I visited a builder of industrial ovens. Each oven zone has a resistive heater of up to 3 kW at 230 V, 50 Hz, which the temperature controller pulses every few seconds, day and night. Contactors wear out within months. They want a single-phase solid state relay with its own heatsink. With similar customers, we expect to sell 200,000 a year.

- **Space:** relays stand upright, side by side at 25 mm pitch. Each may be 110 mm long and 110 mm deep from its mounting face, and weigh 300 g.
- **Heat:** full load without a break in cabinet air of 40 °C, without a fan.
- **Mounting:** a horizontal 35 mm rail, IEC 60715 TH35, 7.5 mm deep, or a panel with three tapped M4 holes: two side by side 13 mm apart, and one on the centre line 90 mm below them. The relay must come off the rail with only a screwdriver.
- **Wiring:** supply from above, heater from below, on fork lugs 9 mm wide for M4, tightened to 1.2 Nm. The control signal is 12 to 24 V DC, on lugs 7 mm wide for M3.5, at 0.8 Nm. Electricians retighten every screw yearly without opening the relay.
- **Safety:** IP20 from the front. 2,500 V AC must hold from mains to control and to metalwork. Metalwork is earthed through its mounting. The customer fits a fast fuse in each circuit.
- **Handling:** an electrician leaning on the front may push sideways with 20 N.
- **Indication:** a light on the front shows when the control signal is on.

Factory cost should stay under €8. Our works makes control gear. It can pay for tooling at this volume, but has no hardening furnace, and nobody on the line fits or adjusts pieces by hand.

---

**What 3 kW asks of a 25 mm slot**

The heater draws 3,000 / 230 = 13 A. I design for 15 A, where a triac drops about 1 V and so loses 15 W. That heat has to leave by natural convection between close neighbours. With 1.4 K/W assumed through triac and grease, the junction runs 21 K above the heatsink. A common triac allows 125 °C there, so its heatsink must stay near 100 °C. A packed row runs hotter, so I use a type rated for 150 °C, which allows a heatsink of 129 °C.

The other load cases are the terminal torques and the 20 N push on the front. About 102 mm above the rail's seat, that push becomes a moment of 2.0 Nm on the mounting.

**One triac on an insulated tab**

Two thyristors back to back would stand steeper voltage edges, but a resistive heater doesn't need that. They would also double the power parts and gate circuits, so the cost aim decides for one bought 40 A, 800 V triac. Its tab is insulated, and one M3 screw holds it on a greased metal face. A zero-cross optocoupler fires it, so only light passes from control to mains. A snubber and a varistor share the board, which the program draws without its components.

**Cooling sideways**

Electronics go at the front, where the screws must be reached, and the heatsink behind them. Air rises along its length.

A comb of fins pointing back is the obvious section. At 25 mm pitch its outer faces stand close against the neighbours and cool little. Three fins 62 mm deep and 78 mm long leave four useful faces, 193 cm². In a packed row only convection cools them, at about 7 W/m²K. The rise is 15 / (0.0193 × 7) = 111 K, and the junction reaches 172 °C. A fourth fin restores the area, but the die then needs tongues 6 mm wide and 62 mm deep.

I use a central web with six fins a side. The fins are 1.2 mm thick at 9.4 mm pitch and droop by 34°, which gives 1/cos 34° = 1.2 times the face of level fins in the same width. Fins, web and the undersides of the platform add up to about 300 cm². The rise is 15 / (0.03 × 7) = 71 K, so the heatsink runs near 111 °C and the junction near 132 °C. Five fins a side and 7 mm less depth would leave 260 cm² and bring the junction to 40 + 15 / (0.026 × 7) + 21 = 143 °C, only 7 K short of its limit.

The section is about 590 mm², or 46 cm³ over 78 mm. That is 124 g in aluminium and 410 g in copper, so the mass limit settles the metal. 6063-T6 extrudes well and needs only sawing, a skim under the triac, drilling, tapping and anodising.

**A foot for two mountings**

The fins run lengthwise, while the rail's hooks must face lengthwise, so a sawn section can't contain them. Milling them into 200,000 heatsinks would work against the cost aim. A separate foot of 1 mm S355 strip therefore slides into a groove in the heatsink, and two M3 screws hold it. Its ears take the panel screws. Two flanges, 17 mm over their outer faces, carry the rail's seat and the fixed hooks. The sideways push makes a couple of about 2,040 / 17 = 120 N across them.

Metal also earths the heatsink. Anodising insulates, so the bond runs through the tapped threads, which are masked, and the foot's screws with their lock washers.

**A latch without spring steel**

A springy tongue cut from the foot would save pieces. To yield 2.5 mm lengthwise it must lie across the relay's width, so it is about 20 mm long. In 1 mm steel its stress is 3Etδ/2L² = 3 × 205,000 × 1 × 2.5 / (2 × 400), about 1,900 MPa. Unhardened strip can't bear that.

Instead, a stiff latch of the same S355 slides under the foot, and a stainless coil spring drives it. The spring has 0.5 mm wire, 4 mm outside diameter and seven active coils, so its rate is about 1.8 N/mm. It is 11.5 mm long when free and 8.5 mm fitted, which gives 5.5 N at rest and 10 N at full stroke. A bought 1.5 mm spring pin runs in slots in the flanges and keeps the latch in place. A screwdriver in the tail draws it out.

**Keeping mains away from metal and control**

The load terminals sit at the two ends, 68 mm apart, and the control terminals sit 24 mm apart towards one side. The layout keeps 5.5 mm between mains and control in air and along the board. The A2 pin, though, ends 2.1 mm above the triac's body. Only 1 mm of that is resin, so this and the body's own epoxy have to insulate.

The triac's leads run only 2.8 mm above the earthed platform, so they are potted in epoxy. Filling the whole housing would take several times the resin. A tray in the moulded base needs about 2.5 cm³, poured through a slot in the board.

Base and housing are PBT-GF30 V0, which keeps about half its stiffness beside a heatsink at 111 °C. The cover is PC V0, because its clips must bend and the indicator must shine through. A clear PC light pipe brings the LED's light to the front.

**Terminals that don't twist off the board**

Each terminal is tinned brass strip with a drawn, tapped collar. The load terminal's solder pin is 5 × 1.2 mm and carries 15 / 6 = 2.5 A/mm². Ribs in the housing grip the pads and share the screw torque with the soldered legs, so the solder doesn't carry it alone. The terminal screws are bought with captive clamp plates.

**What the tools ask for**

Foot, latch and terminals come from progressive dies, with inside bend radii of 0.8 to 1 mm. The mouldings have 0.5° of draft. The housing's side windows lie only in its two long sides, so two slides form them. The cover's barbs are formed through slots in its top and need no slide.

The screws through the housing stand on steel sleeves, so their preload doesn't creep away in the plastic.

**Building it up**

1. Grease the latch, put it in the foot with its spring, and pin it. Slide the foot into the heatsink and screw it down.
2. Bed the base in silicone on the platform, then grease the triac and screw it down.
3. Solder the terminals to the board in a jig, lower the board and solder the triac's leads. Test the switching and pour the resin.
4. Snap on the housing, drive its two screws, press in the light pipe and let the resin cure.
5. Run in the terminal screws, test the insulation and clip on the cover.

**Check against the brief**

- **Size:** met, within 25 × 110 × 110 mm. It is 22.5 mm wide, 99 mm long and 106 mm deep on a panel. On the rail its front stands 109.5 mm from the panel. The drawn latch ends level with the foot.
- **Mass:** met, at no more than 252 g of 300 g.
- **Full load at 40 °C:** to be tested in a packed row. The junction's 40 + 15 / (0.03 × 7) + 21 = 132 °C is an estimate for 15 A at an assumed 7 W/m²K, and the triac allows 150 °C. A 125 °C triac would leave 125 − 40 − 21 = 64 K for the heatsink's rise, which takes 15 / (64 × 7) = 0.0335 m², or 335 cm². The depth limit and the panel screws leave room for only about 300 cm². The heatsink itself reaches 111 °C, so the test in a row must include the parts on the board. Many optocouplers allow at most 100 °C, so one for the board's real temperature must be chosen.
- **Pulsing day and night:** not shown. No contacts wear, but each pulse heats and cools the die, so that swing must be checked against the maker's cycling data.
- **Fast fuse:** not matched yet. Its I²t must stay below the triac's, so the buyer must name the type.
- **Rail and panel:** met in dimensions, with a 35.5 mm recess and holes at 13 and 90 mm. On the rail the relay slides sideways at an estimated 4 N, so rows need end stops.
- **Removal with a screwdriver:** met, by the 2.5 mm latch stroke, as the drawn nose clears the widest rail by over 0.6 mm. The force to snap it on is to be tested. The slide must stay greased, since a dry latch can jam, and its grease must last at 111 °C.
- **Retightening:** met, through a driver hole in the cover over each screw, at least 6.1 mm wide for a 6 mm driver.
- **Lugs:** met, in pockets that are 9.7 mm wide at their floors for the 9 mm lugs and 7.4 mm for the 7 mm ones. Control pockets of 7.0 mm would leave almost no play. The control pads are 8.4 mm wide, since the pockets' edges hold the pads down.
- **Torque:** to be tested. Thread shear is about 65 MPa, but the plastic ribs are heavily loaded. Without the leg, two bear 1,200 / (5.8 × 2.4) = 86 MPa, so its share must be worked out or the ribs widened.
- **Control range and indicator:** to be tested at 12 and 24 V.
- **IP20:** met at unwired load terminals as delivered. Their 9.7 × 6.6 mm mouths would let a test finger's tip reach the clamp plate, so a tab on the cover, about 0.6 mm thick, closes each. It laps about 1 mm over the housing at the sides and below, and the electrician cuts it off before wiring. Insulated lugs that fill the mouths are then required. A mouth whose lug is taken off later stays open, and misses IP20, until a new cover is fitted. IP20 in use stays open: the buyer must be asked about these lugs, and emptied mouths need a shutter.
- **2,500 V:** to be tested on every relay.
- **Earthing through the mounting:** to be tested. There is no separate earth screw. A weak bond would call for one.
- **20 N push:** to be tested. I estimate first yield at about 23 N, which is a thin margin. A heatsink 7 mm shallower would shorten the lever and raise this to 25 N, but the triac would run hotter. The foot's weakest section has to be worked out first.
- **Cost:** not costed; quotes are needed before release. The single triac, sawn extrusion, stamped foot and small resin tray serve it.

Two weak spots remain. The 0.8 mm bends are tight for S355, so I order the strip in a cold-forming quality. A triac usually fails shorted, so each heater needs its own over-temperature cut-out. Whether the ovens have them is still to be asked.

design.py (build123d, millimetres) builds the pieces and their assembly, and ends with product, the parts list, where each made piece names the folder of its shop programs. Its other words: bodies: what moves as one, the first standing still; joins: how the copies of a body hold; joints: a tree, each at 0 in the pose drawn; after: joints that move first; holds_by: the pair that keeps a setting, or hand, or load; stops: copies that meet at the end of a range; followers: pushed along until they touch; springs: their two ends; order: each copy with the way it comes from, and how far; show: about six seconds of the product at work; stands: false if it is held, hung or bolted down; mounted: what a wall, door or bench holds; comes_out: pulls right out; pushed: stays until it is moved on; in_place: wound, tied or threaded where it sits; limbs: a latch, tab or flap that bends as part of its piece; yearly: how many are made in a year; spec: the ratings, loads, sizes and flows of such a product; tools: tool points with their payload.

FILE: design.py
"""Slim single-phase solid state relay, 240 V 15 A, on a heatsink for rail or panel.

x runs across (inputs at -x), y along (L1 at -y, T1 and the rail latch at +y), z from foot to cover.
"""
from math import cos, radians, tan

from build123d import *


# Heatsink
SINK_L, SINK_W = 78, 22.2
SINK_Z, DECK_Z, DECK_T = 4.8, 76.5, 3.8  # underside, platform's top and thickness
WEB_LOW, WEB_HIGH = 3.4, 4
FINS, FIN_T, FIN_PITCH, FIN_DROOP, FIN_TIP_Z = 6, 1.2, 9.4, 34, 17
HEEL_Z, LEDGE_X, LEDGE_Z = 16.4, 9.5, 10.2
GROOVE_W, GROOVE_H, GROOVE_TOP, MOUTH_W = 19.8, 1.3, 7.8, 17.6
SINK_R = 0.4
M3, M3_CLEAR, M3_HEAD, SCREW_L = 3, 3.4, (5.6, 2.4), 8  # fixing screws
TAP_DEEP, TAP_DRILL, DRILL_DEEP = 7, 2.5, 8.5
# Outside, bore and height of washers DIN 7980, ISO 7092 and DIN 137 A, and of the sleeves that keep preload off the plastic
LOCK_WASHER, FLAT_WASHER, SPRING_WASHER, SLEEVE = (5.6, 3.1, 1), (6, 3.2, 0.5), (6, 3.2, 0.4), (4, 3.2, 3)

# Foot: three M4 panel screws at 13 x 90, or hat rail IEC 60715 TH35.
# Its screws and lock washers bond the heatsink to it; earth comes by the panel screws, or by the rail that the latch presses into its hooks.
STEEL_T, STEEL_R, RELIEF, PLAY, SLIDE_PLAY = 1, 0.8, 1.2, 0.1, 0.25
FOOT_L, PLATE_W, RISER_W, RISER_Y = 99, 19.4, 17, -38
EAR_W, EAR_Y, EAR_R = 22, -40, 2
PANEL_D, PANEL_X, PANEL_Y = 4.6, 6.5, 45
SLIT_W, SLIT_Y, SLIT_Z = 2, -40.6, 3
NICK_W, NICK_DEEP = 4.4, 0.3
TAIL_W, TAIL_Y, TAIL_RISER_Y, TAIL_SLOT = 9, 35.5, 39.5, 5.6  # single ear
RAIL_Z, RAIL_GAP = 4, 35.5  # TH35 recess; on a 7.5 rail the relay tilts 6 degrees before its ear meets the panel
LIP_GAP, HOOK_MOUTH, HOOK_REACH, HOOK_Z = 1.1, 1.5, 2.2, 0.6  # fixed hooks
FLANGE_Y, FOOT_SCREW_Y = (-21.5, 25), (-30, 8)
BEND_R, RAIL_Y = STEEL_R + STEEL_T, RAIL_GAP / 2
PLATE_Z, EAR_Z, FLANGE_X, FLANGE_ROOT = GROOVE_TOP - STEEL_T / 2, STEEL_T / 2, (RISER_W - STEEL_T) / 2, RISER_W / 2 - BEND_R
# Middle lines of the foot: (y, z) along it and (x, z) across its flanges
FOOT_PATH = [(-FOOT_L / 2, EAR_Z), (RISER_Y, EAR_Z), (RISER_Y, PLATE_Z),
             (TAIL_RISER_Y, PLATE_Z), (TAIL_RISER_Y, EAR_Z), (FOOT_L / 2, EAR_Z)]
CHANNEL_PATH = [(-FLANGE_X, 0), (-FLANGE_X, PLATE_Z), (FLANGE_X, PLATE_Z), (FLANGE_X, 0)]

# Rail latch: it hangs by a cross pin in slots of the foot's flanges, whose greased lower edges back its head against the rail's push
LATCH_W, NECK_W, NECK_L, JOG_Y, JOG_ANGLE, LATCH_Z = 22, 17, 3.2, 28.4, 70, 0.1
PRONG_W, PRONG_Y, PRONG_Z, NOSE_ANGLE = 1.8, 18.2, 2.4, 55
NOSE_Z, THROAT_Y, RAMP_Y, CHEEK_END, CHEEK_TOP = 2.8, 16.9, 17.6, 22.3, 6
PIN_D, PIN_FREE, PIN_L, PIN_Y, PIN_Z = 1.5, 1.8, 18, 20, 3.8  # the end that passes no hole keeps its free size
STROKE, FITTING_SHIFT, SEAT_Y, ROD_W = 2.5, 2, 30.5, 2
SLIDE_END, SLIDE_GAP = 37.8, 0.15
PULL_W, PULL_END, PULL_SLOT = 6.2, 47, (3.2, 2.4)
SPRING_D, SPRING_WIRE, SPRING_COILS, SPRING_FREE = 4, 0.5, 7, 11.5
HEAD_Z, SLIDE_Z, BACKING_Z = LATCH_Z + STEEL_T / 2, SINK_Z - SLIDE_GAP - STEEL_T / 2, LATCH_Z + STEEL_T + SLIDE_GAP
CHEEK_ROOT, CHEEK_Z = FLANGE_X - STEEL_T / 2, LATCH_Z + BEND_R  # axis of the cheek's bend
JOG_RUN, NOSE_SLOPE = (SLIDE_Z - HEAD_Z) / tan(radians(JOG_ANGLE)), tan(radians(NOSE_ANGLE))
NOSE_Y, ABUT_Y = RAMP_Y - (NOSE_Z - LATCH_Z) / NOSE_SLOPE, TAIL_RISER_Y - STEEL_T / 2
ARM_X, ROD_END, SPRING_ROOM = LATCH_W / 2 - PULL_W, TAIL_RISER_Y + STEEL_T, SPRING_D + 6 * PLAY
ROD_GUIDE = (ROD_W + 2 * SLIDE_PLAY, STEEL_T + 2 * SLIDE_PLAY)  # slot in the foot's tail
PIN_GUIDE = (PIN_D + STROKE + 2 * PLAY, PIN_FREE + 3 * PLAY)  # slots in the flanges
PIN_GUIDE_AT = (PIN_Y + STROKE / 2 + PLAY, PIN_Z + PLAY)
LATCH_PATH = [(PRONG_Y - (PRONG_Z - HEAD_Z) / NOSE_SLOPE, PRONG_Z), (PRONG_Y, HEAD_Z),
              (JOG_Y - JOG_RUN / 2, HEAD_Z), (JOG_Y + JOG_RUN / 2, SLIDE_Z), (PULL_END, SLIDE_Z)]
PULL_AT = (ARM_X + PULL_W / 2, PULL_END - PULL_W / 2)

# Housing; from here on, heights count from the platform
DRAFT, WALL, EDGE_R, ROOT_R = 0.5, 1.2, 0.4, 0.3
HOUSING_L, HOUSING_W, HOUSING_H, HOUSING_R = 79, 22.5, 28, 0.6
SHOULDER_Z, TOWER_X, SIDE_X, FENCE_Y, SILL_Y = 15.3, -2.2, 9.9, 17.8, 16.6
WELL_X, WELL_Y, WELL_D = -7.1, 34, 6.4
LOAD_X, LOAD_Y, LOAD_Z, LOAD_POCKET_W, LOAD_POCKET_Y = 4.2, 34, 14.5, 9.9, 27.5
INPUT_X, INPUT_Y, INPUT_Z, INPUT_POCKET_Y = -6, 12, 18, 7.2
FENCE_X = 2 * INPUT_X - TOWER_X
WINDOW_W, WINDOW_Z, WINDOW_H, NOTCH_Z = 4.2, 11, 1.5, 13.8
SEAM, SEAM_Z, POCKET_R = (6.4, 4.6), 12.2, 1.2  # shallow panel round each window; the terminal pockets' corners
LENS_W, LENS_L, LENS_T = 2.8, 5, 1
PIPE_D, PIPE_L, PIPE_RIB = 2.4, 16, 0.6
NEST_GAP, NEST_DEEP, NEST_WALL, GRIP_W, CRUSH = 0.4, 2.5, 0.8, 2, 0.04  # the terminals' nests and their crush ribs

# Cover
COVER_L, COVER_W, COVER_T, COVER_R = 79.6, 22.5, 1.5, 0.5
SKIRT_Y, SKIRT_H, RIM_H = 42, 8.4, 2
LOAD_HOLE, INPUT_HOLE = 6.8, 6.1
BLANK_T, BLANK_LAP = 0.8, 1  # tabs that close the load terminals' mouths until they are cut off for wiring
GUARD_Y, GUARD_H = (18.3, 23.2), 5.3
LABEL_W, LABEL_Y, LABEL_DEEP = 11, (19.6, 26.9), 0.4
CLIP_X, CLIP_T, CLIP_SLOT = COVER_W / 2 - WALL, 1, 3.1
FRONT_CLIP_Y, FRONT_CLIP_H = 6.4, 5.8
BACK_SKIRT_Y, BACK_CLIP_Y = 1.2, (8, 16)
# The short front clip hardly bends: the long back clips give, and the whole cover shifts until the front barb is free
BACK_CLIP_H, BACK_BARB, FRONT_BARB, BARB_H = 12, 0.6, 0.45, 0.7
CLIP_ROOM, CLIP_LAND_Z, PRY_W, PRY_X, PRY_DEEP = 0.5, 19.6, 4, -9.2, 1.2

# Base, board and triac
FLOOR_T, TRAY_W, TRAY_L, WAIST_W, WAIST_L = 1.5, 19.6, 33.6, 15.6, 53
SNAP_W, SNAP_T, SNAP_BARB, POST_T = 3.8, 1, 0.55, 1.2
BOARD_L, BOARD_END_W, BOARD_T, BOARD_Z = 60.6, 16.4, 1.6, 7.6
TRIAC_L, TRIAC_W, TRIAC_H, TRIAC_BODY = 20.5, 15.2, 4.5, 12.5  # insulated TOP3 package
TAB_T, TAB_HOLE, TRIAC_SCREW_Y = 1.5, 4.1, -5.8
TRIAC_WINDOW, SEAL_W, SEAL_H = (16, 22), 1, 0.5  # takes the largest TOP3, 15.5 x 21.1; rebate for a silicone bead
LEAD_W, LEAD_T, LEAD_PITCH, LEAD_Y, LEAD_Z, LEAD_SLOT = 1.2, 0.6, 5.45, 18.5, 3.1, (2.1, 1)
POTTING_Z, FILL_D, FILL_X, RIB_Y = 5.5, 3, -1.6, 14.5  # the resin is poured through a hole in the board
BOARD_TOP, FLOOR_L = BOARD_Z + BOARD_T, HOUSING_L - 2 * WALL - 4 * PLAY
SNAP_Y, CATCH_Z, SLEEVE_HOLE = FENCE_Y + WINDOW_W / 2, WINDOW_Z + 2 * PLAY, SLEEVE[0] + 2 * PLAY

# Terminals, M4 and M3.5: the pad reaches "toe" each way from its tapped collar; the leg drops "heel" behind that and stands on the board
LOAD = dict(x=LOAD_X, y=LOAD_Y, z=LOAD_Z, thread=4, pitch=0.7, t=1.2, r=1, collar=1.3, w=10.9, toe=3.9, heel=5.5,
            leg=7, pin=5, posts=(30.6, 37.8), head=(7, 2.6), length=8, plate=8.6, boxed=False)
INPUT = dict(x=INPUT_X, y=INPUT_Y, z=INPUT_Z, thread=3.5, pitch=0.6, t=1, r=0.8, collar=1.1, w=8.4, toe=3.3, heel=4.6,
             leg=3.4, pin=1.6, posts=(11.1, 14.1), head=(6, 2.3), length=6, plate=6.6, boxed=True)
PIN_PROUD, CLAMP_T, CLAMP_ARCH, SCREW_NECK = 1, 0.8, 0.9, 1.1
ENDS = (-1, 1)
STANDING, HANGING = (Align.CENTER, Align.CENTER, Align.MIN), (Align.CENTER, Align.CENTER, Align.MAX)


def strip(path, width, t=STEEL_T, r=STEEL_R):
    """Sheet bent along a middle line of (y, z) corners."""
    with BuildPart() as part:
        with BuildSketch(Plane.YZ):
            with BuildLine():
                FilletPolyline(*path, radius=r + t / 2)
            trace(line_width=t)
        extrude(amount=width / 2, both=True)
    return part.part


def drafted(x, y, z, r=0):
    """A block over the spans x and y at the height z[0], which tapers toward z[1]."""
    w, l = abs(x[1] - x[0]), abs(y[1] - y[0])
    with BuildPart() as part:
        with BuildSketch():
            RectangleRounded(w, l, r) if r else Rectangle(w, l)
        extrude(amount=abs(z[1] - z[0]))
        draft(part.faces().filter_by(Axis.Z, reverse=True), Plane.XY, DRAFT)
    return Location((sum(x) / 2, sum(y) / 2, z[0]), (0 if z[1] > z[0] else 180, 0, 0)) * part.part


def drafted_pin(d, length):
    """A round pin that hangs from z = 0 and tapers toward its tip."""
    with BuildPart() as part:
        Cone(d / 2 - length * tan(radians(DRAFT)), d / 2, length, align=HANGING)
    return part.part


def span(size, middle=0):
    return middle - size / 2, middle + size / 2


def outline(corners):
    """A face from (x, y) or (x, y, radius) corners."""
    with BuildSketch() as sketch:
        Polygon(*[corner[:2] for corner in corners], align=None)
        for x, y, radius in (corner for corner in corners if len(corner) == 3):
            fillet(sketch.vertices().sort_by_distance((x, y, 0))[0], radius)
    return sketch.sketch


def other_side(corners):
    return [(-x, *rest) for x, *rest in reversed(corners)]


def heatsink_section():
    droop, tip = tan(radians(FIN_DROOP)), SINK_W / 2
    fin_h = FIN_T / cos(radians(FIN_DROOP))
    with BuildSketch() as section:
        Polygon((0, GROOVE_TOP), (GROOVE_W / 2, GROOVE_TOP), (GROOVE_W / 2, GROOVE_TOP - GROOVE_H),
                (MOUTH_W / 2, GROOVE_TOP - GROOVE_H), (MOUTH_W / 2, SINK_Z), (tip, SINK_Z), (tip, LEDGE_Z),
                (LEDGE_X, LEDGE_Z), (LEDGE_X, HEEL_Z - (LEDGE_X - WEB_LOW / 2) * droop), (WEB_LOW / 2, HEEL_Z),
                (WEB_HIGH / 2, DECK_Z - DECK_T), (tip, DECK_Z - DECK_T), (tip, DECK_Z), (0, DECK_Z), align=None)
        with Locations([(0, FIN_TIP_Z + k * FIN_PITCH) for k in range(FINS)]):
            Polygon((0, tip * droop), (0, tip * droop - fin_h), (tip, -fin_h), (tip, 0), align=None)
        mirror(about=Plane.YZ)
        fillet([v for v in section.vertices() if GROOVE_TOP + PLAY < v.Y < DECK_Z - PLAY or v.Y < SINK_Z + PLAY], SINK_R)
    return section.sketch


def make_heatsink():
    with BuildPart() as sink:
        with BuildSketch(Plane.XZ):
            add(heatsink_section())
        extrude(amount=SINK_L / 2, both=True)
        with Locations(*[(WELL_X, end * WELL_Y, DECK_Z) for end in ENDS], (0, TRIAC_SCREW_Y, DECK_Z),
                       *[Location((0, y, GROOVE_TOP), (180, 0, 0)) for y in FOOT_SCREW_Y]):
            Hole(M3 / 2, TAP_DEEP)
            Hole(TAP_DRILL / 2, DRILL_DEEP)
    return sink.part


# The foot's edge at +x seen from above: the two-hole ear and its wing in the heatsink's groove, then the other wing and the single ear
EAR_EDGE = [(NICK_W / 2 - NICK_DEEP, NICK_DEEP - FOOT_L / 2), (NICK_W / 2, -FOOT_L / 2), (EAR_W / 2, -FOOT_L / 2, EAR_R),
            (EAR_W / 2, EAR_Y, 1), (RISER_W / 2, EAR_Y)]
EAR_WING = [(RISER_W / 2, -TAIL_Y, 0.5), (PLATE_W / 2, -TAIL_Y, 0.5)]
WAIST = [(PLATE_W / 2, FLANGE_Y[0] - RELIEF), (FLANGE_ROOT, FLANGE_Y[0] - RELIEF, 0.5),
         (FLANGE_ROOT, FLANGE_Y[1] + RELIEF, 0.5), (PLATE_W / 2, FLANGE_Y[1] + RELIEF)]
TAIL_WING = [(PLATE_W / 2, TAIL_Y, 1), (TAIL_W / 2, TAIL_Y, 0.5)]
TAIL_EDGE = [(TAIL_W / 2, FOOT_L / 2, 2 * EAR_R)]
# A flange's edge (y, z): fixed hook, the rail's seat and stop, and the backing of the latch's head
FLANGE_EDGE = [(FLANGE_Y[0], HOOK_Z, 1), (HOOK_REACH - RAIL_Y, HOOK_Z, 1), (HOOK_REACH - RAIL_Y, RAIL_Z - HOOK_MOUTH, 0.5),
               (-RAIL_Y, RAIL_Z - LIP_GAP, 0.3), (-RAIL_Y, RAIL_Z), (RAIL_Y, RAIL_Z), (RAIL_Y, BACKING_Z, 0.3), (FLANGE_Y[1], BACKING_Z, 1)]


def make_foot():
    edge = EAR_EDGE + EAR_WING + WAIST + TAIL_WING + TAIL_EDGE
    with BuildPart() as channel:
        add(strip(CHANNEL_PATH, FOOT_L), rotation=(0, 0, 90))
        with BuildSketch(Plane.YZ):
            add(outline(FLANGE_EDGE + [(y, GROOVE_TOP) for y in reversed(FLANGE_Y)]))
            with Locations(PIN_GUIDE_AT):
                RectangleRounded(*PIN_GUIDE, 0.5, mode=Mode.SUBTRACT)
        extrude(amount=PLATE_W, both=True, mode=Mode.INTERSECT)
    with BuildPart() as foot:
        add(strip(FOOT_PATH, EAR_W))
        with BuildSketch():
            add(outline(edge + other_side(edge)))
            with Locations((-PANEL_X, -PANEL_Y), (PANEL_X, -PANEL_Y)):
                Circle(PANEL_D / 2, mode=Mode.SUBTRACT)
            with Locations((0, PANEL_Y)):
                SlotOverall(TAIL_SLOT, PANEL_D, rotation=90, mode=Mode.SUBTRACT)
        extrude(amount=GROOVE_TOP, mode=Mode.INTERSECT)
        add(channel.part)
        with Locations([(0, y) for y in FOOT_SCREW_Y]):
            Hole(M3_CLEAR / 2)
        with BuildSketch(), Locations((0, RISER_Y)):
            SlotOverall(2 * (RISER_Y - SLIT_Y), SLIT_W, rotation=90)
        extrude(amount=SLIT_Z, mode=Mode.SUBTRACT)
        with Locations((0, TAIL_RISER_Y, SLIDE_Z)):
            Box(*ROD_GUIDE, STEEL_T, rotation=(90, 0, 0), mode=Mode.SUBTRACT)
    return foot.part


# The latch's edge at +x seen from above: prong, neck, pull tab, spring room and rod
PRONG_X = LATCH_W / 2 - PRONG_W
LAND_X = PRONG_X - STEEL_T  # the flat land beside the cheek runs under the foot's flange
LATCH_FORK = [(CHEEK_ROOT, CHEEK_END + RELIEF, 0.5)]
LATCH_SLIT = [(LAND_X, PRONG_Y + RELIEF), (PRONG_X, PRONG_Y + RELIEF, 0.4)]
LATCH_NECK = [(LATCH_W / 2, JOG_Y - NECK_L / 2, 0.5), (NECK_W / 2, JOG_Y - NECK_L / 2),
              (NECK_W / 2, JOG_Y + NECK_L / 2), (LATCH_W / 2, JOG_Y + NECK_L / 2, 0.5)]
LATCH_PULL = [(LATCH_W / 2, PULL_END, 1.5), (ARM_X, PULL_END, 1.5)]
LATCH_ROD = [(ARM_X, ABUT_Y - STROKE), (SPRING_ROOM / 2, ABUT_Y - STROKE, 0.5), (SPRING_ROOM / 2, SEAT_Y),
             (ROD_W / 2, SEAT_Y), (ROD_W / 2, ROD_END, 0.5)]
LATCH_REAR = LATCH_PULL + LATCH_ROD + other_side(LATCH_ROD) + [(-ARM_X, SLIDE_END, 0.5), (-LATCH_W / 2, SLIDE_END, 0.5)]
# A cheek's edge (y, z) above its bend: the nose's flat top goes behind the rail's lip until the throat bears on the lip's edge
CHEEK_EDGE = [(CHEEK_END, CHEEK_Z), (CHEEK_END, CHEEK_TOP, 1), (THROAT_Y, CHEEK_TOP, 1),
              (THROAT_Y, NOSE_Z, 0.3), (NOSE_Y, NOSE_Z, 0.1), (RAMP_Y - BEND_R / NOSE_SLOPE, CHEEK_Z)]
# The lead-in runs on straight through the bend: degrees of bend and y
LEAD_IN = [(turn, RAMP_Y - BEND_R * (1 - cos(radians(turn))) / NOSE_SLOPE) for turn in range(0, 91, 15)]


def latch_cheeks():
    with BuildPart() as cheek:
        for turn, y in LEAD_IN:
            with BuildSketch(Location((CHEEK_ROOT, 0, CHEEK_Z), (0, 90 + turn, 0))), Locations((STEEL_R, y)):
                Rectangle(STEEL_T, CHEEK_END - y, align=Align.MIN)
        loft()
        with BuildSketch(Plane.YZ.offset(CHEEK_ROOT - BEND_R)):
            add(outline(CHEEK_EDGE))
            with Locations((PIN_Y, PIN_Z)):
                Circle(PIN_D / 2, mode=Mode.SUBTRACT)
        extrude(amount=STEEL_T)
        with Locations((CHEEK_ROOT, RAMP_Y, LATCH_Z)):
            Box(LAND_X - CHEEK_ROOT, CHEEK_END - RAMP_Y, STEEL_T, align=Align.MIN)
        mirror(about=Plane.YZ)
    return cheek.part


def make_latch():
    head = [*LATCH_FORK, (CHEEK_ROOT, PRONG_Y + RELIEF), *LATCH_SLIT, (PRONG_X, NOSE_Y), (LATCH_W / 2, NOSE_Y), *LATCH_NECK]
    with BuildPart() as latch:
        add(strip(LATCH_PATH, LATCH_W))
        with BuildSketch():
            add(outline(head + LATCH_REAR + other_side(head)))
            with Locations(PULL_AT):
                RectangleRounded(*PULL_SLOT, 0.5, mode=Mode.SUBTRACT)
        extrude(amount=SINK_Z, mode=Mode.INTERSECT)
        add(latch_cheeks())
    return latch.part


def make_latch_pin():
    """Spring pin ISO 8752, drawn as fitted and without its slit"""
    with BuildPart() as pin:
        Cylinder(PIN_D / 2, PIN_L)
        chamfer(pin.edges().filter_by(GeomType.CIRCLE), PLAY)
        Hole(0.3 * PIN_D)
    return pin.part


def make_latch_spring():
    with BuildPart() as spring:
        with BuildSketch():
            Circle(SPRING_D / 2)
            Circle(SPRING_D / 2 - SPRING_WIRE, mode=Mode.SUBTRACT)
        extrude(amount=ABUT_Y - SEAT_Y)
    return spring.part


# What is sunk from above into each end of the housing: span in x, span in y, floor
RECESSES = {
    "shoulder": ((-HOUSING_W, TOWER_X), (FENCE_Y, HOUSING_L), SHOULDER_Z),
    "wire way": ((FENCE_X, TOWER_X), (SILL_Y, HOUSING_L), SHOULDER_Z),
    "input pocket": ((FENCE_X, TOWER_X), (INPUT_POCKET_Y, HOUSING_L), INPUT_Z),
    "load pocket": (span(LOAD_POCKET_W, LOAD_X), (LOAD_POCKET_Y, HOUSING_L), LOAD_Z),
    "front notch": ((-HOUSING_W, -SIDE_X), span(WINDOW_W, SNAP_Y), NOTCH_Z),
    "back groove": ((SIDE_X, HOUSING_W), span(WINDOW_W, SNAP_Y), NOTCH_Z),
    "front clip seat": ((-HOUSING_W, -SIDE_X), span(2 * FRONT_CLIP_Y + 4 * PLAY), HOUSING_H + COVER_T - FRONT_CLIP_H - 2 * PLAY),
    "back clip seat": ((SIDE_X, HOUSING_W), span(2 * BACK_CLIP_Y[1] + 4 * PLAY), HOUSING_H + COVER_T - BACK_CLIP_H - 2 * PLAY),
    "back clip room": ((SIDE_X - CLIP_ROOM, HOUSING_W), span(2 * BACK_CLIP_Y[1] + 4 * PLAY), CLIP_LAND_Z),
    "pry notch": ((-HOUSING_W, PRY_X), span(PRY_W), HOUSING_H - PRY_DEEP),
    "lens seat": (span(LENS_W + 2 * PLAY, INPUT_X), span(LENS_L + 2 * PLAY), HOUSING_H - LENS_T),
}
# The cover's clips: side, span in y, depth under the cover's top, barb
CLIPS = [(-1, span(2 * FRONT_CLIP_Y), FRONT_CLIP_H, FRONT_BARB),
         *[(1, [end * y for y in BACK_CLIP_Y], BACK_CLIP_H, BACK_BARB) for end in ENDS]]
# Side windows for the base's hooks and the cover's barbs: side, middle y, middle z, width, height
WINDOWS = [(side, end * SNAP_Y, WINDOW_Z + WINDOW_H / 2, WINDOW_W, WINDOW_H) for side in ENDS for end in ENDS] + [
    (side, sum(y) / 2, HOUSING_H + COVER_T - depth + BARB_H / 2, abs(y[1] - y[0]) + 2 * PLAY, BARB_H + 4 * PLAY)
    for side, y, depth, _ in CLIPS]


def housing_form(inset):
    """The housing's solid form, with every face but the bottom moved in by inset."""
    with BuildPart() as form:
        add(drafted(span(HOUSING_W - 2 * inset), span(HOUSING_L - 2 * inset), (0, HOUSING_H - inset), HOUSING_R))
        for name, ((x0, x1), (y0, y1), floor) in RECESSES.items():
            for end in ENDS:
                add(drafted((x0 - inset, x1 + inset), (end * (y0 - inset), end * (y1 + inset)), (HOUSING_H, floor - inset),
                            POCKET_R if "pocket" in name else ROOT_R), mode=Mode.SUBTRACT)
    return form.part


def nest(terminal):
    """The room from below for the terminal at +y, and the block round it

    The pocket's walls lie on the pad's margins and hold it on its posts. Ribs with a lead-in grip its edges against the
    screw's torque, and one more stands before its toe against the wire's pull. A pad beside a thin wall is boxed in:
    ribs at the corners of toe and heel lead the torque along the walls.
    """
    x, y, z, half, toe = terminal["x"], terminal["y"], terminal["z"], terminal["w"] / 2, terminal["toe"]
    x0, x1 = max(x - half - NEST_GAP, NEST_WALL - HOUSING_W / 2), x + half + NEST_GAP
    with BuildPart() as rib:
        with BuildSketch(Plane.XZ):
            Polygon((0, 0), (0, -terminal["t"]), (NEST_GAP, -NEST_DEEP), (NEST_GAP, 0), align=None)
        extrude(amount=GRIP_W / 2, both=True)
    with BuildPart() as room:
        add(drafted((x0, x1), span(2 * (toe + NEST_GAP), y), (0, z)))
        add(drafted(span(terminal["leg"] + 2 * NEST_GAP, x), (y - terminal["heel"] - 2 * WALL, y), (0, z)))
        with Locations(*[Location((x + side * (half - CRUSH), y + end * (toe - GRIP_W / 2), z), (0, 0, 90 - 90 * side))
                         for side in ENDS for end in ENDS], Location((x, y + toe + PLAY, z), (0, 0, 90))):
            add(rib.part, mode=Mode.SUBTRACT)
        if terminal["boxed"]:
            with Locations([Location((x + side * (half + NEST_GAP - GRIP_W / 2), y + end * (toe - CRUSH), z), (0, 0, 90 * end))
                            for side in ENDS for end in ENDS]):
                add(rib.part, mode=Mode.SUBTRACT)
    return room.part, drafted((x0 - WALL - NEST_GAP, x1 + NEST_WALL), span(2 * (toe + NEST_GAP + WALL), y), (HOUSING_H, z - NEST_DEEP))


def housing_hollow():
    with BuildPart() as hollow:
        add(housing_form(WALL))
        boss = WELL_D / 2 + WALL
        for end in ENDS:  # the wells stand on the base's floor
            add(drafted((-HOUSING_W, WELL_X + boss), (end * (WELL_Y - boss), end * HOUSING_L), (SHOULDER_Z, FLOOR_T), boss),
                mode=Mode.SUBTRACT)
        for side, y in ((-1, 0), (1, -RIB_Y), (1, RIB_Y)):  # ribs hold the board on the tray's rim
            add(drafted((side * (SIDE_X - WALL), side * HOUSING_W), span(WALL, y), (HOUSING_H, BOARD_TOP)), mode=Mode.SUBTRACT)
        for room, block in (nest(LOAD), nest(INPUT)):
            add([block, block.mirror(Plane.XZ)], mode=Mode.SUBTRACT)
            add([room, room.mirror(Plane.XZ)])
    return hollow.part


def side_windows(side, reach):
    """The windows of one side, from within the wall out to reach."""
    with BuildPart() as cores:
        with BuildSketch(Plane.YZ.offset(side * (SIDE_X - 2 * WALL))):
            for _, y, z, width, height in (window for window in WINDOWS if window[0] == side):
                with Locations((y, z)):
                    Rectangle(width, height)
        extrude(amount=side * (reach - SIDE_X + 2 * WALL))
        with BuildSketch(Plane.YZ.offset(side * reach)), Locations([(end * SNAP_Y, SEAM_Z) for end in ENDS]):
            Rectangle(*SEAM)
        extrude(amount=side * (HOUSING_W / 2 - 2 * PLAY - reach))
    return cores.part


def make_housing():
    with BuildPart() as housing:
        add(housing_form(0))
        shoulders = housing.edges().filter_by_position(Axis.Z, SHOULDER_Z - 0.01, SHOULDER_Z + 0.01)
        fillet([e for e in shoulders if abs(e.center().Y) > HOUSING_L / 2 - WALL or e.center().X < EDGE_R - HOUSING_W / 2], EDGE_R)
        add(housing_hollow(), mode=Mode.SUBTRACT)
        with Locations([(WELL_X, end * WELL_Y, SHOULDER_Z) for end in ENDS]):
            add(drafted_pin(WELL_D, SHOULDER_Z - SLEEVE[2]), mode=Mode.SUBTRACT)
            Hole(SLEEVE_HOLE / 2, SHOULDER_Z)  # the screws hold the wells' floors and the base under them
        for side in ENDS:
            add(side_windows(side, HOUSING_W), mode=Mode.SUBTRACT)
        with Locations((INPUT_X, 0, HOUSING_H - LENS_T)):
            Hole(PIPE_D / 2 + PLAY, WALL)
    return housing.part


def clip_slots():
    """The slots over the cover's barbs."""
    return [drafted((side * CLIP_X, side * (CLIP_X - CLIP_SLOT)), (min(y) - PLAY, max(y) + PLAY), (0, BARB_H - depth))
            for side, y, depth, _ in CLIPS]


def make_cover():
    """Its top face lies at z = 0."""
    edge, rim, end = COVER_W / 2, (COVER_W - PLAY) / 2, COVER_L / 2
    with BuildPart() as cover:
        add(drafted(span(COVER_W), span(COVER_L), (0, -COVER_T), COVER_R))
        add(drafted((TOWER_X, edge), span(2 * SKIRT_Y), (0, -COVER_T), COVER_R))
        fillet([e for e in cover.edges() if abs(e.center().X - TOWER_X) + abs(abs(e.center().Y) - end) < PLAY], COVER_R)
        fillet(cover.faces().sort_by(Axis.Z)[-1].edges(), EDGE_R)
        # end skirt, tab before the load mouth, rim over the load pocket and the shoulder, input guard, back skirt and front clip
        for x, y, depth, r in (((TOWER_X + PLAY / 2, rim), (end, SKIRT_Y - PLAY / 2), SKIRT_H, COVER_R),
                               (span(LOAD_POCKET_W + 2 * BLANK_LAP, LOAD_X), (end + PLAY, end + PLAY + BLANK_T),
                                HOUSING_H + COVER_T - LOAD_Z + BLANK_LAP, 0),
                               (span(LOAD_POCKET_W - 2 * CLIP_ROOM, LOAD_X), (end - WALL, end + WALL), RIM_H, COVER_R),
                               ((-rim, TOWER_X - 2 * PLAY), (end - WALL, end - PLAY / 2), RIM_H, COVER_R),
                               ((-rim, -CLIP_X), (GUARD_Y[0], end - WALL / 2), RIM_H, 0),
                               ((-rim, -CLIP_X), GUARD_Y, GUARD_H, 0),
                               ((CLIP_X - PLAY, rim), (BACK_SKIRT_Y, BACK_CLIP_Y[1]), BACK_CLIP_H, 0),
                               ((-CLIP_X - CLIP_T, -CLIP_X), span(2 * FRONT_CLIP_Y), FRONT_CLIP_H, 0)):
            add([drafted(x, (way * y[0], way * y[1]), (-EDGE_R, -depth), r) for way in ENDS])
        for side, y, depth, barb in CLIPS:  # barbs with a lead-in
            with BuildPart() as clip:
                add(drafted((side * (CLIP_X - barb), side * (CLIP_X + barb)), y, (-EDGE_R, -depth)))
                chamfer(clip.edges().filter_by(Axis.Y).group_by(Axis.Z)[0].sort_by_distance((0, 0, 0))[0], barb)
        add(clip_slots(), mode=Mode.SUBTRACT)
        add(drafted(span(LABEL_W), LABEL_Y, (0, -LABEL_DEEP)), mode=Mode.SUBTRACT)
        for terminal, d in ((LOAD, LOAD_HOLE), (INPUT, INPUT_HOLE)):
            with Locations([(terminal["x"], way * terminal["y"]) for way in ENDS]):
                Hole(d / 2, COVER_T)
    return cover.part


def make_light_pipe():
    """The underside of its lens lies at z = 0; the rod ends over the board's LED."""
    with BuildPart() as pipe:
        add(drafted(span(LENS_W), span(LENS_L), (0, LENS_T), ROOT_R))
        add(drafted_pin(PIPE_D, PIPE_L))
        with PolarLocations((PIPE_D - PIPE_RIB) / 2 + PLAY + CRUSH, 6):  # crush ribs
            Cylinder(PIPE_RIB / 2, WALL, align=HANGING)
            with Locations((0, 0, -WALL)):
                Cone(PLAY, PIPE_RIB / 2, WALL, align=HANGING)
    return pipe.part


def posts(terminal):
    """Middle x, middle y and length of the posts under a pair of terminals; each collar lies between two."""
    (y0, y1), x = terminal["posts"], (terminal["thread"] + terminal["t"] + POST_T) / 2
    return [(terminal["x"] + side * x, end * (y0 + y1) / 2, y1 - y0) for side in ENDS for end in ENDS]


def tray(inset, z):
    """The cross-shaped tray round the triac, narrow between the snap hooks."""
    return [drafted(span(w - 2 * inset), span(l - 2 * inset), z, 0.5) for w, l in ((TRAY_W, TRAY_L), (WAIST_W, WAIST_L))]


def make_base():
    """The lower housing: only its hooks show"""
    root, face, top = TRAY_W / 2, TRAY_W / 2 + PLAY, WINDOW_Z + WINDOW_H - 2 * PLAY
    with BuildPart() as hook:
        with BuildSketch(Plane.XZ):
            Polygon((root - SNAP_T, FLOOR_T), (root, FLOOR_T), (face, CATCH_Z), (face + SNAP_BARB, CATCH_Z),
                    (face + SNAP_BARB, CATCH_Z + 2 * PLAY), (face, top), (face - SNAP_T, top), align=None)
        extrude(amount=SNAP_W, both=True)
        add(drafted((0, HOUSING_W), span(SNAP_W), (FLOOR_T, top)), mode=Mode.INTERSECT)
    with BuildPart() as base:
        add(drafted(span(TRAY_W), span(FLOOR_L), (FLOOR_T, 0), HOUSING_R))
        add(tray(0, (FLOOR_T, BOARD_Z)))
        add(tray(WALL, (BOARD_Z, FLOOR_T)), mode=Mode.SUBTRACT)
        with GridLocations(0, 2 * SNAP_Y, 1, 2), PolarLocations(0, 2):
            add(hook.part)
        for terminal in (LOAD, INPUT):
            for x, y, length in posts(terminal):
                add(drafted(span(POST_T, x), span(length, y), (FLOOR_T, terminal["z"] - terminal["t"]), EDGE_R))
        add(drafted(*map(span, TRIAC_WINDOW), (FLOOR_T, 0)), mode=Mode.SUBTRACT)
        add(drafted(*[span(size + 2 * SEAL_W) for size in TRIAC_WINDOW], (0, SEAL_H), SEAL_W), mode=Mode.SUBTRACT)
        with BuildSketch(), Locations([(-TRAY_W / 2, end * WELL_Y) for end in ENDS]):
            SlotCenterToCenter(TRAY_W + 2 * WELL_X, SLEEVE_HOLE)
        extrude(amount=FLOOR_T, mode=Mode.SUBTRACT)
    return base.part


def pin_slot(terminal):
    """Length and width of the plated slot for a terminal's pin."""
    return terminal["pin"] + 1, terminal["t"] + 0.4


# The board's edges toward +y: they step in at the hooks, at -x also at the posts and the well
BOARD_BACK = [(TRAY_W / 2, TRAY_L / 2, 0.5), (BOARD_END_W / 2, TRAY_L / 2, 1), (BOARD_END_W / 2, BOARD_L / 2, 0.5)]
BOARD_FRONT = [(TOWER_X, BOARD_L / 2, 1), (-BOARD_END_W / 2, LOAD_POCKET_Y, 1),
               (-BOARD_END_W / 2, INPUT["posts"][0] - 0.6, 1), (-TRAY_W / 2, INPUT["posts"][0] - 0.6, 0.5)]


def board_outline():
    half = BOARD_BACK + BOARD_FRONT
    with BuildSketch() as sketch:
        add(outline(half + [(x, -y, r) for x, y, r in reversed(half)]))
        for x, y, length in posts(INPUT)[2:]:  # these two posts locate the board
            with Locations((x, y)):
                RectangleRounded(POST_T + PLAY, length + PLAY, 0.5, mode=Mode.SUBTRACT)
        with Locations((FILL_X, 0)):
            SlotOverall(2 * FILL_D, FILL_D, rotation=90, mode=Mode.SUBTRACT)
    return sketch.sketch


def make_board():
    with BuildPart() as board:
        with BuildSketch():
            add(board_outline())
            with Locations((0, LEAD_Y)), GridLocations(LEAD_PITCH, 0, 3, 1):
                SlotOverall(*LEAD_SLOT, mode=Mode.SUBTRACT)
            for terminal in (LOAD, INPUT):
                with Locations([(terminal["x"], end * (terminal["y"] - terminal["heel"])) for end in ENDS]):
                    SlotOverall(*pin_slot(terminal), mode=Mode.SUBTRACT)
        extrude(amount=BOARD_T)
    return board.part


def terminal_path(terminal):
    t, heel = terminal["t"], terminal["heel"]
    return [(terminal["toe"], -t / 2), (-heel, -t / 2), (-heel, BOARD_Z - PIN_PROUD - terminal["z"])]


def make_terminal(terminal):
    """The pad's top lies at z = 0, over a drawn and tapped collar; the leg ends in a solder pin."""
    t = terminal["t"]
    with BuildPart() as part:
        add(strip(terminal_path(terminal), terminal["leg"], t, terminal["r"]))
        split(bisect_by=Plane.XY.offset(BOARD_TOP - terminal["z"]))
        add(strip(terminal_path(terminal), terminal["pin"], t, terminal["r"]))
        with BuildSketch():
            RectangleRounded(terminal["w"], 2 * terminal["toe"], EDGE_R)
        extrude(amount=-t)
        Cylinder((terminal["thread"] + t) / 2, t + terminal["collar"], align=HANGING)
        Hole(terminal["thread"] / 2)
    return part.part


def make_load_terminal():
    return make_terminal(LOAD)


def make_input_terminal():
    return make_terminal(INPUT)


def make_triac():
    """Its insulated tab is screwed to the platform on a film of grease; the leads turn up into the board."""
    with BuildPart() as triac:
        with BuildSketch() as tab:
            Rectangle(TRIAC_W, TRIAC_L)
            chamfer(tab.vertices().group_by(Axis.Y)[0], 3)
            with Locations((0, TRIAC_SCREW_Y)):
                Circle(TAB_HOLE / 2, mode=Mode.SUBTRACT)
        extrude(amount=TAB_T)
        with Locations((0, (TRIAC_L - TRIAC_BODY) / 2, TRIAC_H / 2)):
            Box(TRIAC_W, TRIAC_BODY, TRIAC_H)
        lead = strip([(TRIAC_L / 2, LEAD_Z), (LEAD_Y, LEAD_Z), (LEAD_Y, BOARD_TOP + PIN_PROUD)], LEAD_W, LEAD_T)
        with GridLocations(LEAD_PITCH, 0, 3, 1):
            add(lead)
    return triac.part


def make_screw(d=M3, length=SCREW_L, head=M3_HEAD, neck=0):
    """Cross-recessed pan head; a neck under the head keeps a clamp plate captive."""
    head_d, head_h = head
    with BuildPart() as screw:
        with BuildSketch():
            Circle(head_d / 2)
        extrude(amount=head_h)
        fillet(screw.edges().sort_by(Axis.Z)[-1], head_h / 2)
        for plane in (Plane.XZ, Plane.YZ):
            with BuildSketch(plane), Locations((0, head_h)):
                Polygon((-d / 2, 0), (-d / 8, -d / 2), (d / 8, -d / 2), (d / 2, 0), align=None)
            extrude(amount=d / 8, both=True, mode=Mode.SUBTRACT)
        with BuildSketch():
            Circle(0.43 * d)
        extrude(amount=-length)
        with BuildSketch(Plane.XY.offset(-neck)):
            Circle(d / 2)
        extrude(amount=neck - length)
        chamfer(screw.edges().sort_by(Axis.Z)[0], 0.12 * d)
    return screw.part


def make_terminal_screw(terminal):
    return make_screw(terminal["thread"], terminal["length"], terminal["head"], SCREW_NECK)


def make_clamp_plate(terminal):
    """Arched to take a wire on each side of the screw; its crest lies at z = 0."""
    half = terminal["plate"] / 2
    with BuildPart() as plate:
        with BuildSketch(Plane.XZ):
            with BuildLine():
                top, under = [ThreePointArc((-half, z - CLAMP_ARCH), (0, z), (half, z - CLAMP_ARCH)) for z in (0, -CLAMP_T)]
                Line(top @ 0, under @ 0)
                Line(top @ 1, under @ 1)
            make_face()
        extrude(amount=half, both=True)
        Hole(0.46 * terminal["thread"])
    return plate.part


def make_ring(d, bore, height):
    """A sleeve or a washer; spring washers are drawn pressed flat, without wave or split"""
    with BuildPart() as ring:
        Cylinder(d / 2, height, align=STANDING)
        Hole(bore / 2)
    return ring.part


def make_potting():
    """Resin over the triac and its leads; what runs into the floor's window is left out"""
    with BuildPart() as potting:
        add(tray(WALL, (BOARD_Z, FLOOR_T)))
        split(bisect_by=Plane.XY.offset(POTTING_Z), keep=Keep.BOTTOM)
        add([make_base(), make_triac()], mode=Mode.SUBTRACT)
        with Locations((0, TRIAC_SCREW_Y, TAB_T + SPRING_WASHER[2])):
            Cylinder(SPRING_WASHER[0] / 2, SPRING_WASHER[2], align=HANGING, mode=Mode.SUBTRACT)
            Cylinder(M3_HEAD[0] / 2, M3_HEAD[1], align=STANDING, mode=Mode.SUBTRACT)
    return potting.part


def on_terminals(terminal, lift=0):
    """The places of a pair of terminals, the one at -y first."""
    return [Location((terminal["x"], end * terminal["y"], DECK_Z + terminal["z"] + lift), (0, 0, 90 - 90 * end)) for end in ENDS]


def in_wells(*under):
    """The places in the two wells, on top of the rings that lie under them."""
    return [Location((WELL_X, end * WELL_Y, DECK_Z + sum(ring[2] for ring in under))) for end in ENDS]

if __name__ == "__main__":
    screw, lock_washer, clamp_h = make_screw(), make_ring(*LOCK_WASHER), CLAMP_T + CLAMP_ARCH
    load_terminal, load_screw, load_clamp = make_load_terminal(), make_terminal_screw(LOAD), make_clamp_plate(LOAD)
    input_terminal, input_screw, input_clamp = make_input_terminal(), make_terminal_screw(INPUT), make_clamp_plate(INPUT)
    sleeve, flat_washer = make_ring(*SLEEVE), make_ring(*FLAT_WASHER)
    assembly = Compound(children=[
        Location() * make_heatsink(),  # Heatsink-1
        Location() * make_foot(),  # Foot-1
        Location() * make_latch(),  # Latch-1
        Location((0, SEAT_Y, SLIDE_Z), (-90, 0, 0)) * make_latch_spring(),  # Latch spring-1
        Location((0, PIN_Y, PIN_Z), (0, 90, 0)) * make_latch_pin(),  # Latch pin-1
        *[Location((0, y, GROOVE_TOP - STEEL_T), (180, 0, 0)) * lock_washer for y in FOOT_SCREW_Y],  # Lock washer
        *[Location((0, y, GROOVE_TOP - STEEL_T - LOCK_WASHER[2]), (180, 0, 0)) * screw for y in FOOT_SCREW_Y],  # Screw
        Location((0, 0, DECK_Z)) * make_triac(),  # Triac-1
        Location((0, TRIAC_SCREW_Y, DECK_Z + TAB_T)) * make_ring(*SPRING_WASHER),  # Spring washer-1
        Location((0, TRIAC_SCREW_Y, DECK_Z + TAB_T + SPRING_WASHER[2])) * screw,  # Screw-3
        Location((0, 0, DECK_Z)) * make_base(),  # Base-1
        *[place * sleeve for place in in_wells()],  # Sleeve
        *[place * flat_washer for place in in_wells(SLEEVE)],  # Flat washer
        *[place * lock_washer for place in in_wells(SLEEVE, FLAT_WASHER)],  # Lock washer
        *[place * screw for place in in_wells(SLEEVE, FLAT_WASHER, LOCK_WASHER)],  # Screw
        Location((0, 0, DECK_Z)) * make_potting(),  # Potting-1
        Location((0, 0, DECK_Z + BOARD_Z)) * make_board(),  # Board-1
        *[place * load_terminal for place in on_terminals(LOAD)],  # Load terminal
        *[place * load_clamp for place in on_terminals(LOAD, clamp_h)],  # Load clamp plate
        *[place * load_screw for place in on_terminals(LOAD, clamp_h)],  # Load screw
        *[place * input_terminal for place in on_terminals(INPUT)],  # Input terminal
        *[place * input_clamp for place in on_terminals(INPUT, clamp_h)],  # Input clamp plate
        *[place * input_screw for place in on_terminals(INPUT, clamp_h)],  # Input screw
        Location((0, 0, DECK_Z)) * make_housing(),  # Housing-1
        Location((INPUT_X, 0, DECK_Z + HOUSING_H - LENS_T)) * make_light_pipe(),  # Light pipe-1
        Location((0, 0, DECK_Z + HOUSING_H + COVER_T)) * make_cover(),  # Cover-1
    ])

UP, DOWN, TURNS = [0, 0, 1], [0, 0, -1], 9
UNCLIPPED = {"front clip": 5, "back clips": 3}
POLES = {"L1": ("Load", LOAD, 1), "T1": ("Load", LOAD, 2), "A1": ("Input", INPUT, 1), "A2": ("Input", INPUT, 2)}


def terminal_pieces(kind, terminal):
    thread = {"d": terminal["thread"], "pitch": terminal["pitch"]}
    unit = {"bought": f"terminal screw M{terminal['thread']}x{terminal['length']} with captive square clamp washer",
            "material": "steel", "finish": "nickel"}
    return {
        f"{kind} terminal": {"folder": f"{kind.lower()}_terminal", "material": "brass C260", "finish": "tin",
                             "threads": [{"male": False, **thread, "from": [0, 0, 0], "to": [0, 0, -terminal["t"] - terminal["collar"]]}]},
        f"{kind} screw": {**unit, "threads": [{"male": True, **thread, "from": [0, 0, -SCREW_NECK], "to": [0, 0, -terminal["length"]]}]},
        f"{kind} clamp plate": unit}


def terminal_joints(pole, terminal, copy):
    at = [terminal["x"], ENDS[copy - 1] * terminal["y"], DECK_Z + terminal["z"]]
    return [{"name": f"{pole} screw", "type": "screw", "on": "frame", "moves": f"{pole} screw", "at": at, "axis": UP,
             "pitch": terminal["pitch"], "range": [0, 360 * TURNS], "comes_out": True},
            {"name": f"{pole} clamp", "type": "slide", "on": "frame", "moves": f"{pole} clamp", "at": at, "axis": UP,
             "range": [0, TURNS * terminal["pitch"]], "comes_out": True}]


product = {
    "name": "Single-phase solid state relay with heatsink, 240 V 15 A",
    "yearly": 200000,
    "pieces": {
        "Heatsink": {"folder": "heatsink", "material": "aluminium 6063-T6", "finish": "aluminium"},
        "Foot": {"folder": "foot", "material": "structural steel S355", "finish": "nickel"},
        "Latch": {"folder": "latch", "material": "structural steel S355", "finish": "nickel"},
        "Latch spring": {"folder": "latch_spring", "material": "stainless steel 304", "finish": "stainless steel"},
        "Base": {"folder": "base", "material": "PBT-GF30 V0", "finish": "#cbc8bb plastic"},
        "Housing": {"folder": "housing", "material": "PBT-GF30 V0", "finish": "#cbc8bb plastic"},
        "Cover": {"folder": "cover", "material": "PC V0", "finish": "#66554f clear plastic"},
        "Light pipe": {"folder": "light_pipe", "material": "PC V0", "finish": "clear"},
        "Potting": {"folder": "potting", "material": "cast epoxy", "finish": "black plastic"},
        "Board": {"folder": "board", "material": "FR4", "finish": "green"},
        **terminal_pieces("Load", LOAD),
        **terminal_pieces("Input", INPUT),
        "Triac": {"bought": "triac, insulated TOP3, 800 V 40 A, junction rated for 150 °C, loses 15 W", "material": "epoxy and copper",
                  "finish": "black plastic", "grams": 4.5},
        "Screw": {"bought": f"ISO7045 M3x{SCREW_L}"},
        "Spring washer": {"bought": "curved spring washer DIN 137 A for M3", "material": "spring steel", "finish": "zinc steel"},
        "Flat washer": {"bought": "small washer ISO 7092 for M3", "material": "steel", "finish": "zinc steel"},
        "Sleeve": {"bought": "spacer sleeve 4 x 3.2 x 3", "material": "steel", "finish": "zinc steel"},
        "Latch pin": {"bought": f"spring pin ISO 8752 {PIN_D} x {PIN_L}", "material": "stainless spring steel 301", "finish": "stainless steel"},
        "Lock washer": {"bought": "split lock washer DIN 7980 for M3", "material": "spring steel", "finish": "zinc steel"},
    },
    "bodies": {"frame": ["Heatsink-1"], "latch": ["Latch-1", "Latch pin-1"], "cover": ["Cover-1"],
               **{f"{pole} screw": [f"{kind} screw-{copy}"] for pole, (kind, _, copy) in POLES.items()},
               **{f"{pole} clamp": [f"{kind} clamp plate-{copy}"] for pole, (kind, _, copy) in POLES.items()}},
    "joins": [["Housing-1", "Base-1", "snap"], ["Light pipe-1", "Housing-1", "press"], ["Triac-1", "Board-1", "solder"],
              ["Latch pin-1", "Latch-1", "press"],
              ["Base-1", "Heatsink-1", "glue"],  # the silicone bead that seals the tray round the triac
              ["Potting-1", "Base-1", "glue"],  # no glue: the resin bonds to base and triac as it cures
              *[[f"{kind} terminal-{copy}", "Board-1", "solder"] for kind, _, copy in POLES.values()]],
    "joints": [
        {"name": "latch", "type": "slide", "on": "frame", "moves": "latch", "at": [0, SEAT_Y, SLIDE_Z], "axis": [0, 1, 0],
         "range": [0, STROKE]},
        {"name": "cover", "type": "slide", "on": "frame", "moves": "cover", "at": [0, 0, DECK_Z + HOUSING_H], "axis": UP,
         "range": [0, 25], "comes_out": True, "after": UNCLIPPED, "holds_by": "hand"},  # shut, its three barbs hold it
        *[joint for pole, (_, terminal, copy) in POLES.items() for joint in terminal_joints(pole, terminal, copy)]],
    "limbs": [{"name": name, "of": "Cover-1", "at": [side * (CLIP_X + WALL / 2), 0, DECK_Z + HOUSING_H], "axis": [0, -side, 0],
               "box": [[side * CLIP_X - 2, -y - PLAY, -BACK_CLIP_H - PLAY], [side * CLIP_X + 2, y + PLAY, -COVER_T - PLAY]],
               "range": [0, UNCLIPPED[name]]} for name, side, y in (("front clip", -1, FRONT_CLIP_Y), ("back clips", 1, BACK_CLIP_Y[1]))],
    "stops": [{"joint": "latch", "at": 0, "between": ["Latch pin-1", "Foot-1"]},
              {"joint": "latch", "at": STROKE, "between": ["Latch-1", "Foot-1"]},
              {"joint": "cover", "at": 0, "between": ["Cover-1", "Housing-1"]}],
    "followers": [{"joint": f"{pole} clamp", "between": [f"{kind} clamp plate-{copy}", f"{kind} screw-{copy}"], "pushed": True}
                  for pole, (kind, _, copy) in POLES.items()],
    "springs": [{"copy": "Latch spring-1", "from": ["latch", [0, SEAT_Y, SLIDE_Z]], "to": ["frame", [0, ABUT_Y, SLIDE_Z]]}],
    "order": [
        {"put": ["Heatsink-1"]},
        {"group": "slider", "steps": [{"put": ["Latch-1"]}, {"put": ["Latch spring-1"], "from": [0, 1, 0], "travel": 20}]},
        {"group": "mount", "steps": [{"put": ["Foot-1"]}, {"put": ["@slider"], "path": [[0, -FITTING_SHIFT, 0], [0, 0, -15]]},
                                     {"put": ["Latch pin-1"], "from": [1, 0, 0], "travel": 25}]},
        {"put": ["@mount"], "from": [0, 1, 0], "travel": 95},
        {"put": ["Lock washer-1", "Lock washer-2"], "from": DOWN, "travel": 15},
        {"put": ["Screw-1", "Screw-2"], "from": DOWN, "travel": 15},
        {"put": ["Base-1"], "from": UP, "travel": 10},
        {"put": ["Triac-1"], "from": UP, "travel": 20},
        {"put": ["Spring washer-1"], "from": UP, "travel": 20},
        {"put": ["Screw-3"], "from": UP, "travel": 25},
        {"group": "circuit", "steps": [  # a jig holds the terminals until they are soldered
            {"put": [f"{kind} terminal-{copy}" for kind, _, copy in POLES.values()]},
            {"put": ["Board-1"], "from": DOWN, "travel": 10}]},
        {"put": ["@circuit"], "from": UP, "travel": 15},
        {"put": ["Potting-1"], "in_place": "poured"},  # after the switching test; it cures with the housing screwed down
        {"put": ["Housing-1"], "from": UP, "travel": 25},
        {"put": ["Sleeve-1", "Sleeve-2"], "from": UP, "travel": 35},
        {"put": ["Flat washer-1", "Flat washer-2"], "from": UP, "travel": 35},
        {"put": ["Lock washer-3", "Lock washer-4"], "from": UP, "travel": 35},
        {"put": ["Screw-4", "Screw-5"], "from": UP, "travel": 35},
        {"put": ["Light pipe-1"], "from": UP, "travel": 20},
        *[{"put": [f"{kind} screw-{copy}", f"{kind} clamp plate-{copy}"], "from": UP, "travel": 25} for kind, _, copy in POLES.values()],
        {"put": ["Cover-1"], "from": UP, "travel": 15}],
    "show": [{"move": {"latch": STROKE}, "seconds": 0.6}, {"move": {"latch": 0}, "seconds": 0.3},
             {"move": UNCLIPPED, "seconds": 0.2}, {"move": {"cover": 25}, "seconds": 0.8},
             {"move": {f"{pole} screw": 180 * TURNS for pole in POLES}, "seconds": 1.2},
             {"move": {f"{pole} screw": 0 for pole in POLES}, "seconds": 1.2},
             {"move": {"cover": 0}, "seconds": 0.8}, {"move": dict.fromkeys(UNCLIPPED, 0), "seconds": 0.2},
             {"light": True, "seconds": 1.2}],
    "stands": False,
    "mounted": ["Foot-1"],
    # IP20 needs the cover on, and in each load terminal's mouth its tab or an insulated lug that fills it.
    "spec": {"size": [22.5, 100, 107], "grams": 252, "volts": 240, "amps": 15, "hz": 50, "ka": 5, "watts_lost": 15, "ip": 20,
             "mates": [["Foot-1", "DIN foot"]],
             "swap": {"pull": UP, "grip": "Housing-1", "release": "latch", "live": False, "tools": True}},
}
